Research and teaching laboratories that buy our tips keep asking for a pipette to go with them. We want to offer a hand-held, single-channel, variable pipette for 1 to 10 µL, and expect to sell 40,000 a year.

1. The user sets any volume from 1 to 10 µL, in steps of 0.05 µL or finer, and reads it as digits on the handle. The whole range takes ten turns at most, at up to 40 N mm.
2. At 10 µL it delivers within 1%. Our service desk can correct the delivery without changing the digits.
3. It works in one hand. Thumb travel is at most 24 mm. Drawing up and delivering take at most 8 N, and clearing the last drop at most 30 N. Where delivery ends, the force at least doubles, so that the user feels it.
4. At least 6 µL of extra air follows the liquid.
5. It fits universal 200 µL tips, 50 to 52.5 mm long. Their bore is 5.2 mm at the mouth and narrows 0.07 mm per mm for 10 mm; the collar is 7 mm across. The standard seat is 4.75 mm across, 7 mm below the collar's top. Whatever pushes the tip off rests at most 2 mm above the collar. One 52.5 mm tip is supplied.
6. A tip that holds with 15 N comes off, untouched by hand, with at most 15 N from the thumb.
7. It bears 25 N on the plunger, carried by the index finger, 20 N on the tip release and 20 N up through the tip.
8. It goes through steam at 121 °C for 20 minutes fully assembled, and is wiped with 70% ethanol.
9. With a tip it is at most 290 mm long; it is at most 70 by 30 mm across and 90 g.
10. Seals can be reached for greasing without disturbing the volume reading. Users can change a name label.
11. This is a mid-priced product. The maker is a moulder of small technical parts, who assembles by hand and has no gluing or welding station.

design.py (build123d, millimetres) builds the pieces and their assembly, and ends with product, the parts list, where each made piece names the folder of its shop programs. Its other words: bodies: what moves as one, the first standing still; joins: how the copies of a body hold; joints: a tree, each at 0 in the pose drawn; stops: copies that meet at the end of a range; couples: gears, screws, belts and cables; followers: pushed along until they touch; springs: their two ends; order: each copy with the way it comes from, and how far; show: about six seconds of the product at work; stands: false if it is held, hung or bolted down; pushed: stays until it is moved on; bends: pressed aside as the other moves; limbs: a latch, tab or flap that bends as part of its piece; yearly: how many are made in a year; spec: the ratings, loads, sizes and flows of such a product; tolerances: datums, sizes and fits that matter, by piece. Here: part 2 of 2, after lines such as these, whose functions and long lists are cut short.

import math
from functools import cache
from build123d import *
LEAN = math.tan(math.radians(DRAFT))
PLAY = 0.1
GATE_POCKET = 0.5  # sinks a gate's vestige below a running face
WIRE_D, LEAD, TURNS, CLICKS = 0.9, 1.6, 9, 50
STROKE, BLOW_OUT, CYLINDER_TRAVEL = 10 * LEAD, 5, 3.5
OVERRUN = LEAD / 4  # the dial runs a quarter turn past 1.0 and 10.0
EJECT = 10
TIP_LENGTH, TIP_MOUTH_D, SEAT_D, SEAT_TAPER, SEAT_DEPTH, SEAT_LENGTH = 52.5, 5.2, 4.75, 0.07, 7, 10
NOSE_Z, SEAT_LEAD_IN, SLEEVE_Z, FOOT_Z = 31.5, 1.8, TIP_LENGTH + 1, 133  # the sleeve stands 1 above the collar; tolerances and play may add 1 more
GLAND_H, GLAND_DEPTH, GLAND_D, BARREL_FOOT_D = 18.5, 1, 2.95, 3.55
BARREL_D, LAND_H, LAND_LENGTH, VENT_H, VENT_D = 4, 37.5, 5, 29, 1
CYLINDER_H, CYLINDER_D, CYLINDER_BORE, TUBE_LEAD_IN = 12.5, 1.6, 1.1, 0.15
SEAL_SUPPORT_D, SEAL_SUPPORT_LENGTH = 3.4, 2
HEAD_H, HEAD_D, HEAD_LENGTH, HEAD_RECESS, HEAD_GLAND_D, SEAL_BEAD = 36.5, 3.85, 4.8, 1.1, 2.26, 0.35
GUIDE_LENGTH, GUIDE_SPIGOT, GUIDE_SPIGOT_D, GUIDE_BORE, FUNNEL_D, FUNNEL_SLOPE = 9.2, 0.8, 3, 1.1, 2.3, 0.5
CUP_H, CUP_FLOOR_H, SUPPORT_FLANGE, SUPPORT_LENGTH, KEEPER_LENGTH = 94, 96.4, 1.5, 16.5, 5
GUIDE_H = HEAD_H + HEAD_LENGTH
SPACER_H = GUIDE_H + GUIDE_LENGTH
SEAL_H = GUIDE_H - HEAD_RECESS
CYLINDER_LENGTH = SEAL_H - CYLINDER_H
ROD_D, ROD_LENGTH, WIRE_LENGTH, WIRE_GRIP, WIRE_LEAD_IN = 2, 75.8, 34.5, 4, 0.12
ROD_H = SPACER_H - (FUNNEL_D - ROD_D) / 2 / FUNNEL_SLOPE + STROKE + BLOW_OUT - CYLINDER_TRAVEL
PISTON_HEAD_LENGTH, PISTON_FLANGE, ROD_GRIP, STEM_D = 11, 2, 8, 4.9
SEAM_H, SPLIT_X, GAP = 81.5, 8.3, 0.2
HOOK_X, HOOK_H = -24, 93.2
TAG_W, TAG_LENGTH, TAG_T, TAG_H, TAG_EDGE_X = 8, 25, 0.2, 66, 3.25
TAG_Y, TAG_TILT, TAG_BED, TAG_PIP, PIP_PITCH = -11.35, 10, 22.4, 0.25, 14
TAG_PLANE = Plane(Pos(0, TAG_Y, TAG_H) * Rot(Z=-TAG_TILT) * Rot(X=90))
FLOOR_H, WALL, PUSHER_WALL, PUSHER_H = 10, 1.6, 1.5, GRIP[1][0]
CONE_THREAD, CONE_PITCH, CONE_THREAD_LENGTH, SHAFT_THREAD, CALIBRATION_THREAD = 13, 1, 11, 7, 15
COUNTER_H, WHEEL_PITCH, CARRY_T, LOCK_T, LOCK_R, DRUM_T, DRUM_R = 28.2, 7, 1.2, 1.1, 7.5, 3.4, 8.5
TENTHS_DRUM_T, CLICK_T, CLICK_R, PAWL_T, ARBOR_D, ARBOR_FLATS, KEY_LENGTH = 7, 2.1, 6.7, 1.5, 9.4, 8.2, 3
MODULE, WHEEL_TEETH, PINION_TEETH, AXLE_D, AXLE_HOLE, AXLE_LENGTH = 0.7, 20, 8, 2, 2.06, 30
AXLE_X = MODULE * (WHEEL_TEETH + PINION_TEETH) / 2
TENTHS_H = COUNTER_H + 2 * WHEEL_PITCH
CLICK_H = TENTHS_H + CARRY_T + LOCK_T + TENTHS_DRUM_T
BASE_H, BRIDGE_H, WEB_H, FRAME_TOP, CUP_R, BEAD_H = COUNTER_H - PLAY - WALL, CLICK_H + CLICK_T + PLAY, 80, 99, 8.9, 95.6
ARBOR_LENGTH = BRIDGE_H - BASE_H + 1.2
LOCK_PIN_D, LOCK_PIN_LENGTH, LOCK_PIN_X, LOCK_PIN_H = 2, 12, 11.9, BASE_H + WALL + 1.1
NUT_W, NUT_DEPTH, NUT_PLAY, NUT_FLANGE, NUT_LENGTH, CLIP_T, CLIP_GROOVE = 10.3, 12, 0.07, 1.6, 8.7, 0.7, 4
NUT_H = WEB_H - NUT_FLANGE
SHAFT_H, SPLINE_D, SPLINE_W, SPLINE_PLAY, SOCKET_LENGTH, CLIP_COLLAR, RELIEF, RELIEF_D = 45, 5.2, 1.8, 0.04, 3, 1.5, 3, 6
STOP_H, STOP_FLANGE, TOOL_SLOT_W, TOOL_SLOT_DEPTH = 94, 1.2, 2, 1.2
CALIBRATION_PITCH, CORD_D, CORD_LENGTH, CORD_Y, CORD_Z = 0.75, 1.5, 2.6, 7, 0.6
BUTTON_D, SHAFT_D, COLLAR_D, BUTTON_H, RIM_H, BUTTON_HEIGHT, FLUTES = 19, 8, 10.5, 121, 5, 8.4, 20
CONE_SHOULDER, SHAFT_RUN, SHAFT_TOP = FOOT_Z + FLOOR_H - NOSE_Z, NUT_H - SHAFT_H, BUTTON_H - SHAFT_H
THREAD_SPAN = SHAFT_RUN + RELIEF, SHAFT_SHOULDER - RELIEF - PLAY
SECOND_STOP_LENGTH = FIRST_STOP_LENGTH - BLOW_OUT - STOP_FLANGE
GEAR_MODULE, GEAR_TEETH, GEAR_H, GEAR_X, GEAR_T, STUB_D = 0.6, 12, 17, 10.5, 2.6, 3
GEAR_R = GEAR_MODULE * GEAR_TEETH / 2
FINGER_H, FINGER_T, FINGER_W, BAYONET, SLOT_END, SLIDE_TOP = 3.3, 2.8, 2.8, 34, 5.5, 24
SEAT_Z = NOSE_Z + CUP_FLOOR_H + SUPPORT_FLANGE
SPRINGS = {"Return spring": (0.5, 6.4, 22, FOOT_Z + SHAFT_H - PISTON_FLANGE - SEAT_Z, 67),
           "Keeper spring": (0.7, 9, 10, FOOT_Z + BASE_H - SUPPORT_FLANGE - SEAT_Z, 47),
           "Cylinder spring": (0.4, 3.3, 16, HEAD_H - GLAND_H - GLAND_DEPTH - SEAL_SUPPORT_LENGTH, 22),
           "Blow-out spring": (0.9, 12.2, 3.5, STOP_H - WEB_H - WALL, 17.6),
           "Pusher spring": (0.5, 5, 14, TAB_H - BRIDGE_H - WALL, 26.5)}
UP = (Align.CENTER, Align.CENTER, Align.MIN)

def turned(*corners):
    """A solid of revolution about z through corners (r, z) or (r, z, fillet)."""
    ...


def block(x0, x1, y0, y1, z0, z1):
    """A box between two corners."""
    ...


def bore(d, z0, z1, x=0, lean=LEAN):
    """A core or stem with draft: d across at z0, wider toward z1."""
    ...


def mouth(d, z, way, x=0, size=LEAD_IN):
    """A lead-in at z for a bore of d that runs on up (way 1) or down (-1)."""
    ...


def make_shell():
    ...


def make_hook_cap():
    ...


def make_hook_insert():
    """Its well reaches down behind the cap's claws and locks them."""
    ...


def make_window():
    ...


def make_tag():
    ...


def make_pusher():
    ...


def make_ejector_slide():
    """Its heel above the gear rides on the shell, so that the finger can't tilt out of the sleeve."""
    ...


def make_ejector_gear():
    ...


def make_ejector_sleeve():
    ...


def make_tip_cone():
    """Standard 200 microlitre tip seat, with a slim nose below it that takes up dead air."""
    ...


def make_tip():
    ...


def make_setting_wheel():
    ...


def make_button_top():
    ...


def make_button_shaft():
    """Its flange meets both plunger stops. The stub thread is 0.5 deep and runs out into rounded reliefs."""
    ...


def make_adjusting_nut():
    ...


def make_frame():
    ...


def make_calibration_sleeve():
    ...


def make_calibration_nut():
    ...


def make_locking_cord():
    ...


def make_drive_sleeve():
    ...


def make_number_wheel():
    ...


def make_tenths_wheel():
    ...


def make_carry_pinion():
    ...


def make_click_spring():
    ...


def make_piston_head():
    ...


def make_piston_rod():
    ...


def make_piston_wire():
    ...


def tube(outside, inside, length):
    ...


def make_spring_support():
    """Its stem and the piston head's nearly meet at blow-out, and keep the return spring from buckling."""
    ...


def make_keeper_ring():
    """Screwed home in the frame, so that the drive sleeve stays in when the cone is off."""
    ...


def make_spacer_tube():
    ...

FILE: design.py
def make_guide_tube():
    """A funnel leads the wire in and seats the rod; the bead at the foot clamps the piston's O-ring."""
    hole, spigot, top = GUIDE_BORE / 2, GUIDE_SPIGOT_D / 2, GUIDE_LENGTH
    throat = hole + LEAN * top
    with BuildPart() as guide:
        add(turned((hole, 0), (hole + 0.1, -SEAL_BEAD), (hole + 0.35, -SEAL_BEAD), (hole + 0.45, 0), (spigot, 0), (spigot, GUIDE_SPIGOT), (HEAD_D / 2, GUIDE_SPIGOT),
                   (HEAD_D / 2 + LEAN * (top - GUIDE_SPIGOT), top), (FUNNEL_D / 2, top), (throat, top - (FUNNEL_D / 2 - throat) / FUNNEL_SLOPE)))
        add(block(FUNNEL_D / 2 + GAP, 3, -0.5, 0.5, top - GATE_POCKET, top), mode=Mode.SUBTRACT)
    return guide.part


def make_cylinder_head():
    """About the floor of its gland, where the cylinder tube ends."""
    foot = HEAD_RECESS - HEAD_LENGTH
    with BuildPart() as head:
        add(bore(HEAD_D, HEAD_RECESS, foot, lean=-LEAN))
        with Locations((0, 0, HEAD_RECESS)):
            CounterBoreHole(CYLINDER_D / 2, HEAD_GLAND_D / 2, HEAD_RECESS)
        add([mouth(HEAD_GLAND_D, HEAD_RECESS, -1, size=0.15), block(0, 2, -0.5, 0.5, foot, foot + GATE_POCKET)], mode=Mode.SUBTRACT)
    return head.part


def make_cylinder_tube():
    """Its lower end is tapered to enter the O-ring."""
    inside, outside = CYLINDER_BORE / 2, CYLINDER_D / 2
    return turned((inside, 0), (outside - TUBE_LEAD_IN, 0), (outside, 4 * TUBE_LEAD_IN), (outside, CYLINDER_LENGTH), (inside, CYLINDER_LENGTH))


def make_seal_support():
    """Either end seats in the lead-in of the cone's gland."""
    inside, outside, end, top = CYLINDER_D / 2 + 0.075, SEAL_SUPPORT_D / 2, GLAND_D / 2, SEAL_SUPPORT_LENGTH
    nose = (outside - end) / FUNNEL_SLOPE
    with BuildPart() as support:
        add(turned((inside, 0), (end, 0), (outside, nose), (outside, top - nose), (end, top), (inside, top)))
        split(bisect_by=Plane.YZ.offset(outside - GAP), keep=Keep.BOTTOM)  # flat for the gate
    return support.part


def make_spring(name):
    wire, outside, _, fitted, _ = SPRINGS[name]
    return tube(outside, outside - 2 * wire, fitted)


def make_o_ring(inside, cord):  # fitted with autoclavable silicone grease
    with BuildPart() as ring:
        Torus((inside + cord) / 2, cord / 2)
    return ring.part


def make_stop_clip():
    with BuildPart() as clip:
        add(tube(9, CLIP_GROOVE, CLIP_T))
        add(block(-1.7, 1.7, 0, 5, 0, CLIP_T), mode=Mode.SUBTRACT)
    return clip.part


def make_dowel(d, length):
    with BuildPart() as dowel:
        Cylinder(d / 2, length, align=UP)
        chamfer(dowel.edges().filter_by(GeomType.CIRCLE), 0.2)
    return dowel.part


def in_handle(h, x=0, y=0):
    return (x, y, FOOT_Z + h)


def in_cone(h):
    return (0, 0, NOSE_Z + h)


if __name__ == "__main__":
    handle = Pos(in_handle(0))
    wheel, pinion = make_number_wheel(), make_carry_pinion()
    pinion_h = COUNTER_H + CARRY_T + LOCK_T + DRUM_T + PLAY
    assembly = Compound(children=[
        handle * make_shell(),  # Shell
        handle * make_hook_cap(),  # Hook cap
        handle * make_hook_insert(),  # Hook insert
        handle * make_window(),  # Window
        handle * TAG_PLANE.location * make_tag(),  # Tag
        handle * make_frame(),  # Frame
        Location(in_handle(LOCK_PIN_H, LOCK_PIN_X, LOCK_PIN_LENGTH / 2), (90, 0, 0)) * make_dowel(LOCK_PIN_D, LOCK_PIN_LENGTH),  # Lock pin
        Pos(in_handle(BUTTON_H + RIM_H)) * make_button_top(),  # Button top
        Pos(in_handle(BUTTON_H)) * make_setting_wheel(),  # Setting wheel
        Pos(in_handle(SHAFT_H)) * make_button_shaft(),  # Button shaft
        Pos(in_handle(NUT_H - OVERRUN - CLIP_T)) * make_stop_clip(),  # Stop clip
        Pos(in_handle(NUT_H)) * make_adjusting_nut(),  # Adjusting nut
        Pos(in_handle(WEB_H + WALL)) * make_spring("Blow-out spring"),  # Blow-out spring
        Pos(in_handle(STOP_H)) * make_calibration_sleeve(),  # Calibration sleeve
        Pos(in_handle(STOP_H + STOP_FLANGE)) * make_calibration_nut(),  # Calibration nut
        Pos(in_handle(STOP_H + STOP_FLANGE + CORD_Z, 0, CORD_Y)) * make_locking_cord(),  # Locking cord
        Pos(in_handle(BASE_H + PLAY)) * make_drive_sleeve(),  # Drive sleeve
        Pos(in_handle(TENTHS_H)) * make_tenths_wheel(),  # Tenths wheel
        *[Pos(in_handle(COUNTER_H + k * WHEEL_PITCH)) * wheel for k in (1, 0)],  # Number wheel
        *[Pos(in_handle(pinion_h + k * WHEEL_PITCH, AXLE_X)) * pinion for k in (1, 0)],  # Carry pinion
        Pos(in_handle(BASE_H, AXLE_X)) * make_dowel(AXLE_D, AXLE_LENGTH),  # Pinion axle
        Pos(in_handle(CLICK_H + (CLICK_T - PAWL_T) / 2)) * make_click_spring(),  # Click spring
        Pos(in_handle(SHAFT_H - PISTON_HEAD_LENGTH)) * make_piston_head(),  # Piston head
        Pos(in_cone(ROD_H)) * make_piston_rod(),  # Piston rod
        Pos(in_cone(ROD_H + WIRE_GRIP - WIRE_LENGTH)) * make_piston_wire(),  # Piston wire
        Pos(0, 0, SEAT_Z) * make_spring("Return spring"),  # Return spring
        Pos(0, 0, SEAT_Z) * make_spring("Keeper spring"),  # Keeper spring
        Pos(in_handle(BASE_H - KEEPER_LENGTH)) * make_keeper_ring(),  # Keeper ring
        Pos(in_cone(CUP_FLOOR_H)) * make_spring_support(),  # Spring support
        Pos(in_cone(SPACER_H)) * make_spacer_tube(),  # Spacer tube
        Pos(in_cone(GUIDE_H)) * make_guide_tube(),  # Guide tube
        Pos(in_cone(GUIDE_H + GUIDE_SPIGOT / 2)) * make_o_ring(2.8, 0.6),  # Barrel O-ring
        Pos(in_cone(SEAL_H + (HEAD_RECESS - SEAL_BEAD) / 2)) * make_o_ring(0.8, 0.8),  # Piston O-ring
        Pos(in_cone(SEAL_H)) * make_cylinder_head(),  # Cylinder head
        Pos(in_cone(CYLINDER_H)) * make_cylinder_tube(),  # Cylinder tube
        Pos(in_cone(GLAND_H + GLAND_DEPTH + SEAL_SUPPORT_LENGTH)) * make_spring("Cylinder spring"),  # Cylinder spring
        Pos(in_cone(GLAND_H + GLAND_DEPTH)) * make_seal_support(),  # Seal support
        Pos(in_cone(GLAND_H + GLAND_DEPTH / 2)) * make_o_ring(1.5, 0.8),  # Cylinder O-ring
        Pos(in_cone(0)) * make_tip_cone(),  # Tip cone
        handle * make_pusher(),  # Pusher
        Pos(in_handle(BRIDGE_H + WALL, AXLE_X)) * make_spring("Pusher spring"),  # Pusher spring
        Location(in_handle(GEAR_H, GEAR_X), (0, 90, 0)) * make_ejector_gear(),  # Ejector gear
        handle * make_ejector_slide(),  # Ejector slide
        Pos(0, 0, SLEEVE_Z) * make_ejector_sleeve(),  # Ejector sleeve
        make_tip(),  # Tip
    ])

BLACK, YELLOW, STEEL = "#2b2728 plastic", "#f5dc3c plastic", "stainless steel"
MADE = {("PP-GF30", BLACK): ["Shell"],
        ("PVDF", BLACK): ["Pusher", "Tip cone", "Ejector sleeve"],
        ("PVDF", "white plastic"): ["Spring support", "Keeper ring", "Spacer tube", "Guide tube"],
        ("PP", BLACK): ["Hook cap", "Button top", "Tag"],
        ("PP", YELLOW): ["Hook insert", "Setting wheel"],
        ("PSU", "clear"): ["Window"],
        ("PPS-GF40", BLACK): ["Frame", "Button shaft", "Calibration sleeve", "Calibration nut", "Drive sleeve", "Piston head", "Ejector slide"],
        ("PEI", BLACK): ["Tenths wheel", "Number wheel"],
        ("PEEK", "#b9a88a plastic"): ["Adjusting nut", "Carry pinion", "Click spring", "Ejector gear", "Cylinder head", "Seal support"],
        ("stainless steel 316", STEEL): ["Piston rod", "Piston wire", "Cylinder tube"],
        ("stainless steel 304", STEEL): list(SPRINGS),
        ("rubber FKM", "black rubber"): ["Locking cord"],
        ("PP medical", "clear"): ["Tip"]}
pieces = {name: {"folder": name.lower().replace(" ", "_").replace("-", "_"), "material": material, "finish": finish} for (material, finish), names in MADE.items() for name in names}
pieces |= {"Stop clip": {"bought": "DIN6799 4", "finish": STEEL}, "Pinion axle": {"bought": "ISO2338 2x30", "finish": STEEL}, "Lock pin": {"bought": "ISO2338 2x12", "finish": STEEL},
           "Barrel O-ring": {"bought": "ORING 2.8x0.6", "material": "rubber FKM"}, "Piston O-ring": {"bought": "ORING 0.8x0.8", "material": "rubber FKM"},
           "Cylinder O-ring": {"bought": "ORING 1.5x0.8", "material": "rubber FKM"}}
pieces["Click spring"]["flexible"] = pieces["Tag"]["flexible"] = True


def thread(male, d, pitch, z0, z1):
    return {"male": male, "d": d, "pitch": pitch, "from": [0, 0, z0], "to": [0, 0, z1]}


pieces["Tip cone"]["threads"] = [thread(True, CONE_THREAD, CONE_PITCH, CONE_SHOULDER + WALL, CONE_SHOULDER + CONE_THREAD_LENGTH)]
pieces["Frame"]["threads"] = [thread(False, CONE_THREAD, CONE_PITCH, FLOOR_H + WALL, BASE_H), thread(False, CALIBRATION_THREAD, CALIBRATION_PITCH, STOP_H, FRAME_TOP)]
pieces["Keeper ring"]["threads"] = [thread(True, CONE_THREAD, CONE_PITCH, 0, KEEPER_LENGTH)]
pieces["Calibration nut"]["threads"] = [thread(True, CALIBRATION_THREAD, CALIBRATION_PITCH, 0, SECOND_STOP_LENGTH)]
pieces["Button shaft"]["threads"] = [thread(True, SHAFT_THREAD, LEAD, *THREAD_SPAN)]
pieces["Adjusting nut"]["threads"] = [thread(False, SHAFT_THREAD, LEAD, 0, NUT_LENGTH)]

Z, DOWN, FRONT, SIDE = [0, 0, 1], [0, 0, -1], [0, -1, 0], [1, 0, 0]
FULL = STROKE + BLOW_OUT
TRIM = [360 * rise / CALIBRATION_PITCH for rise in (-STOP_FLANGE, FRAME_TOP - STOP_H)]
DIAL = [-360 * (TURNS + OVERRUN / LEAD), 360 * OVERRUN / LEAD]
TAG_WAY = list(TAG_PLANE.x_dir)
GLAND_BAND = [-0.035, 0.035]
PAWLS = {"front pawl": -1, "back pawl": 1}


def joint(name, kind, moves, on="handle", at=in_handle(0), axis=Z, **more):
    return {"name": name, "type": kind, "on": on, "moves": moves, "at": at, "axis": axis, **more}


def spring(name, low, high, x, z):
    return {"copy": f"{name}-1", "from": [low, [x, 0, z]], "to": [high, [x, 0, z + SPRINGS[name][3]]]}


def gland(d, z):
    return {"at": [d / 2, 0, z], "size": GLAND_BAND, "ra": 0.4}


def placed(place, *points):
    return [{"at": point, "place": place} for point in points]


def put(name, way=None, travel=0, **more):
    copies = [name if name[0] == "@" or name[-1].isdigit() else f"{name}-1"]
    return {"put": copies, **({"from": way, "travel": travel} if way else {}), **more}


product = {
    "name": "Single-channel variable pipette, 1 to 10 microlitres",
    "yearly": 40000,
    "stands": False,
    "pieces": pieces,
    "bodies": {"handle": ["Shell-1"], "nut": ["Adjusting nut-1"], "shaft": ["Button shaft-1", "Stop clip-1", "Setting wheel-1"], "button top": ["Button top-1"],
               "tenths": ["Drive sleeve-1", "Tenths wheel-1"], "first pinion": ["Carry pinion-1"], "units": ["Number wheel-1"], "second pinion": ["Carry pinion-2"], "tens": ["Number wheel-2"],
               "second stop": ["Calibration nut-1", "Locking cord-1"], "first stop": ["Calibration sleeve-1"], "piston": ["Piston head-1", "Piston rod-1", "Piston wire-1"],
               # Guide and spacer tubes only lie on the cylinder head and follow it
               "cylinder": ["Cylinder head-1", "Cylinder tube-1", "Piston O-ring-1", "Barrel O-ring-1", "Guide tube-1", "Spacer tube-1"],
               "pusher": ["Pusher-1"], "gear": ["Ejector gear-1"], "ejector": ["Ejector slide-1", "Ejector sleeve-1"], "tip": ["Tip-1"], "tag": ["Tag-1"]},
    # The ejector sleeve's snap is a bayonet that turns past a nib. The lock pin keeps the frame in the shell when the cone is off
    "joins": [["Hook cap-1", "Frame-1", "snap"], ["Hook insert-1", "Hook cap-1", "snap"], ["Lock pin-1", "Shell-1", "press"], ["Tenths wheel-1", "Drive sleeve-1", "press"], ["Setting wheel-1", "Button shaft-1", "snap"],
              ["Piston head-1", "Piston rod-1", "overmould"], ["Piston wire-1", "Piston rod-1", "crimp"], ["Cylinder head-1", "Cylinder tube-1", "overmould"], ["Click spring-1", "Pinion axle-1", "press"],
              ["Ejector sleeve-1", "Ejector slide-1", "snap"], ["Pusher-1", "Shell-1", "snap"], ["Button top-1", "Setting wheel-1", "snap"]],
    # The plunger is held up by the return spring through the piston head; its range is that at 10 microlitres, and one lead less for each microlitre below
    "joints": [joint("plunger", "slide", "nut", range=[-FULL, 0], holds_by=["Piston head-1", "Button shaft-1"]),
               joint("volume", "screw", "shaft", "nut", pitch=LEAD, range=DIAL, holds_by=["Click spring-1", "Tenths wheel-1"]),
               joint("button top", "hinge", "button top", "shaft"),
               joint("tenths", "hinge", "tenths"), joint("units", "hinge", "units"), joint("tens", "hinge", "tens"),
               joint("first carry", "hinge", "first pinion", at=in_handle(0, AXLE_X)), joint("second carry", "hinge", "second pinion", at=in_handle(0, AXLE_X)),
               joint("calibration", "screw", "second stop", pitch=CALIBRATION_PITCH, range=TRIM, comes_out=True, holds_by=["Locking cord-1", "Frame-1"]),
               # The calibration sleeve only bears on its nut: it rises and sinks with it but need not turn
               joint("first stop", "slide", "first stop", "second stop", range=[-BLOW_OUT, 0]),
               joint("piston", "slide", "piston", range=[-FULL, OVERRUN]),
               joint("cylinder", "slide", "cylinder", range=[-CYLINDER_TRAVEL, 0]),
               joint("eject", "slide", "pusher", range=[-EJECT, 0]),
               joint("ejector", "slide", "ejector", range=[-EJECT / 2, 0]),
               joint("gear", "hinge", "gear", "ejector", in_handle(GEAR_H, GEAR_X), SIDE),
               joint("tip", "slide", "tip", range=[-30, 0], loose=True, holds_by=["Tip-1", "Tip cone-1"]),
               joint("tag", "slide", "tag", at=in_handle(TAG_H, 0, TAG_Y), axis=TAG_WAY, range=[0, 12], loose=True, holds_by=["Tag-1", "Window-1"])],
    "stops": [{"joint": "plunger", "at": 0, "between": ["Adjusting nut-1", "Frame-1"]}, {"joint": "plunger", "at": -FULL, "between": ["Button shaft-1", "Calibration nut-1"]},
              {"joint": "volume", "at": DIAL[1], "between": ["Stop clip-1", "Adjusting nut-1"]}, {"joint": "volume", "at": DIAL[0], "between": ["Button shaft-1", "Adjusting nut-1"]},
              {"joint": "eject", "at": 0, "between": ["Pusher-1", "Shell-1"]}, {"joint": "eject", "at": -EJECT, "between": ["Pusher-1", "Shell-1"]}],
    "couples": [{"follows": "tenths", "drive": "volume", "ratio": 1, "between": ["Drive sleeve-1", "Button shaft-1"]},
                {"follows": "tens", "drive": "second carry", "ratio": -PINION_TEETH / WHEEL_TEETH, "between": ["Number wheel-2", "Carry pinion-2"]},
                {"follows": "gear", "drive": "eject", "ratio": -math.degrees(0.5 / GEAR_R), "between": ["Ejector gear-1", "Pusher-1"]},
                {"follows": "ejector", "drive": "gear", "ratio": -math.radians(GEAR_R), "between": ["Shell-1", "Ejector gear-1"]}],
    "followers": [{"joint": "first carry", "between": ["Carry pinion-1", "Tenths wheel-1"], "pushed": True},
                  {"joint": "units", "between": ["Number wheel-1", "Carry pinion-1"], "pushed": True},
                  {"joint": "second carry", "between": ["Carry pinion-2", "Number wheel-1"], "pushed": True},
                  {"joint": "first stop", "between": ["Calibration sleeve-1", "Button shaft-1"], "toward": 1},
                  {"joint": "piston", "between": ["Piston head-1", "Button shaft-1"], "toward": 1},
                  {"joint": "cylinder", "between": ["Guide tube-1", "Piston rod-1"], "toward": 1},
                  {"joint": "tip", "between": ["Tip-1", "Ejector sleeve-1"], "pushed": True},
                  *[{"joint": name, "between": [name, "Tenths wheel-1"], "toward": -1} for name in PAWLS]],
    "limbs": [{"name": name, "of": "Click spring-1", "box": [[-2, min(3 * side, 10 * side), -1], [9, max(3 * side, 10 * side), 3]], "at": [7.2, 3 * side, 1], "axis": [0, 0, -side], "range": [0, 5]}
              for name, side in PAWLS.items()],
    "bends": [["Click spring-1", "Tenths wheel-1"], ["Tag-1", "Window-1"]],
    "springs": [spring("Return spring", "handle", "piston", 0, SEAT_Z), spring("Keeper spring", "handle", "handle", 0, SEAT_Z),
                spring("Cylinder spring", "handle", "cylinder", 0, NOSE_Z + GLAND_H + GLAND_DEPTH + SEAL_SUPPORT_LENGTH),
                spring("Blow-out spring", "handle", "first stop", 0, FOOT_Z + WEB_H + WALL), spring("Pusher spring", "handle", "pusher", AXLE_X, FOOT_Z + BRIDGE_H + WALL)],
    "tolerances": {"Piston wire": {"features": [{"at": [WIRE_D / 2, 0, WIRE_LENGTH / 2], "size": [-0.002, 0.002], "ra": 0.1}]},
                   "Cylinder head": {"features": [gland(HEAD_GLAND_D, HEAD_RECESS / 2)]},
                   "Number wheel": {"datums": [[-5.8, 0, 0]], "features": placed(0.05, [-5.8, 0, WHEEL_PITCH - PLAY / 2])},
                   "Tenths wheel": {"datums": [[-5.8, 0, 0]], "features": placed(0.05, [-5.8, 0, CLICK_H + CLICK_T - TENTHS_H])},
                   "Button shaft": {"datums": [[2, -SPLINE_W / 2, 15]], "features": placed(SPLINE_PLAY, [2, SPLINE_W / 2, 15])},
                   "Drive sleeve": {"datums": [[2, -SPLINE_W / 2 - SPLINE_PLAY, ARBOR_LENGTH - 3]], "features": placed(SPLINE_PLAY, [2, SPLINE_W / 2 + SPLINE_PLAY, ARBOR_LENGTH - 3])},
                   "Adjusting nut": {"datums": [[-NUT_W / 2, 0.5, 1]], "features": placed(0.05, [NUT_W / 2, 0.5, 1])},
                   "Frame": {"datums": [[-7, 0, BASE_H + WALL - PLAY], [-NUT_W / 2 - NUT_PLAY, 0.5, NUT_H]],
                             "features": placed(0.1, [-7, 0, BRIDGE_H + PLAY]) + placed(0.09, [NUT_W / 2 + NUT_PLAY, 0.5, NUT_H])},
                   "Guide tube": {"features": [gland(GUIDE_SPIGOT_D, GUIDE_SPIGOT / 2)]},
                   "Tip cone": {"features": [gland(GLAND_D, GLAND_H + GLAND_DEPTH / 2), gland(BARREL_D, LAND_H + LAND_LENGTH / 2)]}},
    "order": [
        {"group": "click wheel", "steps": [put("Tenths wheel"), put("Click spring", Z, 5)]},
        {"group": "second stop", "steps": [put("Calibration nut"), put("Locking cord", [0, 1, 0], 3)]},
        {"group": "module", "steps": [
            put("Frame"), put("@click wheel", FRONT, 25), put("Number wheel-1", FRONT, 25), put("Number wheel-2", FRONT, 25), put("Drive sleeve", DOWN, 50), put("Keeper ring", DOWN, 20),
            put("Carry pinion-1", SIDE, 10), put("Carry pinion-2", SIDE, 10), put("Pinion axle", DOWN, 48),
            put("Adjusting nut", path=[[0, 0, -10], [0, -20, 0]]), put("Blow-out spring", Z, 25), put("Calibration sleeve", Z, 10), put("@second stop", Z, 15),
            put("Button shaft", Z, 65), put("Stop clip", FRONT, 20), put("Pusher spring", SIDE, 10)]},
        # Piston head and cylinder head are moulded onto rod and tube, not pushed on
        {"group": "piston", "steps": [put("Piston rod"), put("Piston head", Z, 12), put("Piston wire", DOWN, 8)]},
        {"group": "cylinder", "steps": [put("Cylinder tube"), put("Cylinder head", Z, 6), put("Piston O-ring", Z, 3)]},
        {"group": "guide", "steps": [put("Guide tube"), put("Barrel O-ring", DOWN, 3)]},
        {"group": "cone", "steps": [
            put("Tip cone"), put("Cylinder O-ring", Z, 110), put("Seal support", Z, 110), put("Cylinder spring", Z, 110), put("@cylinder", Z, 115), put("@guide", Z, 90),
            put("Spacer tube", Z, 80), put("Spring support", Z, 35), put("Return spring", Z, 35), put("Keeper spring", Z, 55), put("@piston", Z, 115)]},
        {"group": "slide", "steps": [put("Ejector slide"), put("Ejector gear", [-1, 0, 0], 5)]},
        put("Shell"), put("@module", Z, 75), put("Lock pin", FRONT, 15), put("Window", path=[[0, 0, 1.2], [0, -10, 0]]), put("Hook cap", Z, 50), put("Hook insert", Z, 35),
        put("@slide", SIDE, 12), put("Pusher", SIDE, 15), put("Setting wheel", Z, 8), put("Button top", Z, 8), put("@cone", DOWN, 50),
        put("Ejector sleeve", DOWN, 115, turn={"at": [0, 0, 0], "axis": Z, "angle": -BAYONET}), put("Tag", TAG_WAY, 12), put("Tip", DOWN, 25)],
    "show": [{"move": {"volume": -108}, "seconds": 1.2, "steady": True}, {"move": {"volume": 0}, "seconds": 1.2, "steady": True}, {"move": {"plunger": -STROKE}, "seconds": 0.6}, {"move": {"plunger": 0}, "seconds": 0.7},
             {"move": {"plunger": -STROKE}, "seconds": 0.6}, {"move": {"plunger": -FULL}, "seconds": 0.4}, {"move": {"plunger": 0}, "seconds": 0.5}, {"move": {"eject": -EJECT}, "seconds": 0.6},
             {"move": {"eject": 0}, "seconds": 0.4}],
    "spec": {
        "size": [62, 26, 263], "grams": 75,
        "mates": [["Tip cone-1", "tip cone 200"], ["Tip-1", "tip 200"]],
        "wetted": ["Tip-1"], "meets": ["water", "ethanol", "autoclave"], "range_c": [4, 121], "celsius": [4, 121],
        "work": [{"drive": "plunger", "by": "finger", "out": "piston", "travel": FULL}, {"drive": "eject", "by": "finger", "out": "ejector", "travel": EJECT / 2, "newtons": 15}],
        "loads": [{"joint": "plunger", "newtons": 25}, {"joint": "eject", "newtons": 20}, {"on": "Hook cap-1", "newtons": 25, "way": Z, "at": in_handle(HOOK_H + 11.2, HOOK_X)},
                  {"on": "Tip cone-1", "newtons": 20, "way": Z, "at": in_cone(TIP_LENGTH - SEAT_DEPTH - NOSE_Z)}],
        "acts": [
            # The dial's curve joins the peaks of its 50 clicks a turn
            {"act": "volume dial", "joint": "volume", "from": 0, "to": -360 * TURNS, "grip": "Setting wheel-1", "at": in_handle(BUTTON_H + 4, BUTTON_D / 2), "hold": "Shell-1",
             "by": [["Click spring-1", "Tenths wheel-1"], ["Button shaft-1", "Adjusting nut-1"], "Return spring-1"], "curve": [[0, 22], [-360 * TURNS, 26]], "source": "worked"},
            {"act": "tip on", "joint": "tip", "from": -SEAT_DEPTH, "to": 0, "grip": "Tip-1", "at": [3.2, 0, TIP_LENGTH - 3], "hold": "Shell-1",
             "by": [["Tip-1", "Tip cone-1"]], "curve": [[-SEAT_DEPTH, 0], [-0.6, 0.3], [0, 15]], "source": "worked"},
            {"act": "plunger first stop", "joint": "plunger", "from": 0, "to": -STROKE, "grip": "Button top-1", "at": in_handle(BUTTON_H + BUTTON_HEIGHT), "hold": "Shell-1",
             "by": ["Return spring-1", ["Piston O-ring-1", "Piston wire-1"]], "curve": [[0, 2.7], [-STROKE, 4.6]], "source": "worked"},
            {"act": "release to fill", "joint": "plunger", "from": -STROKE, "to": 0, "grip": "Button top-1", "at": in_handle(BUTTON_H + BUTTON_HEIGHT), "hold": "Shell-1",
             "by": ["Return spring-1", ["Piston O-ring-1", "Piston wire-1"]], "curve": [[-STROKE, -4.1], [0, -2.2]], "source": "worked"},
            {"act": "plunger blow-out", "joint": "plunger", "from": 1 - STROKE, "to": -FULL, "grip": "Button top-1", "at": in_handle(BUTTON_H + BUTTON_HEIGHT), "hold": "Shell-1",
             "by": ["Return spring-1", "Blow-out spring-1", "Cylinder spring-1", ["Piston O-ring-1", "Piston wire-1"], ["Cylinder O-ring-1", "Cylinder tube-1"], ["Barrel O-ring-1", "Tip cone-1"], "grease"],
             "curve": [[1 - STROKE, 4.5], [-STROKE, 4.6], [-STROKE - 0.1, 10.6], [CYLINDER_TRAVEL - FULL, 12.4], [CYLINDER_TRAVEL - FULL - 0.1, 17.4], [-FULL, 23.5]], "source": "worked"},
            {"act": "tip eject", "joint": "eject", "from": 0, "to": -EJECT, "grip": "Pusher-1", "at": in_handle(100.3, 17), "hold": "Shell-1",
             "by": ["Pusher spring-1", ["Tip-1", "Tip cone-1"]], "curve": [[0, 2.4], [-2, 3.3], [-2.2, 11.1], [-3.2, 3.8], [-EJECT, 6.8]], "source": "worked"},
            {"act": "slide the ID tag out", "joint": "tag", "from": 0, "to": TAG_W, "grip": "Tag-1", "at": list(TAG_PLANE.from_local_coords((3, 0, TAG_T)) + Vector(in_handle(0))), "hold": "Shell-1",
             "by": [["Tag-1", "Window-1"]], "curve": [[0, 0.5], [TAG_W / 2, 0.3], [TAG_W / 2 + 1, 0], [TAG_W, 0]], "source": "worked"}]},
}
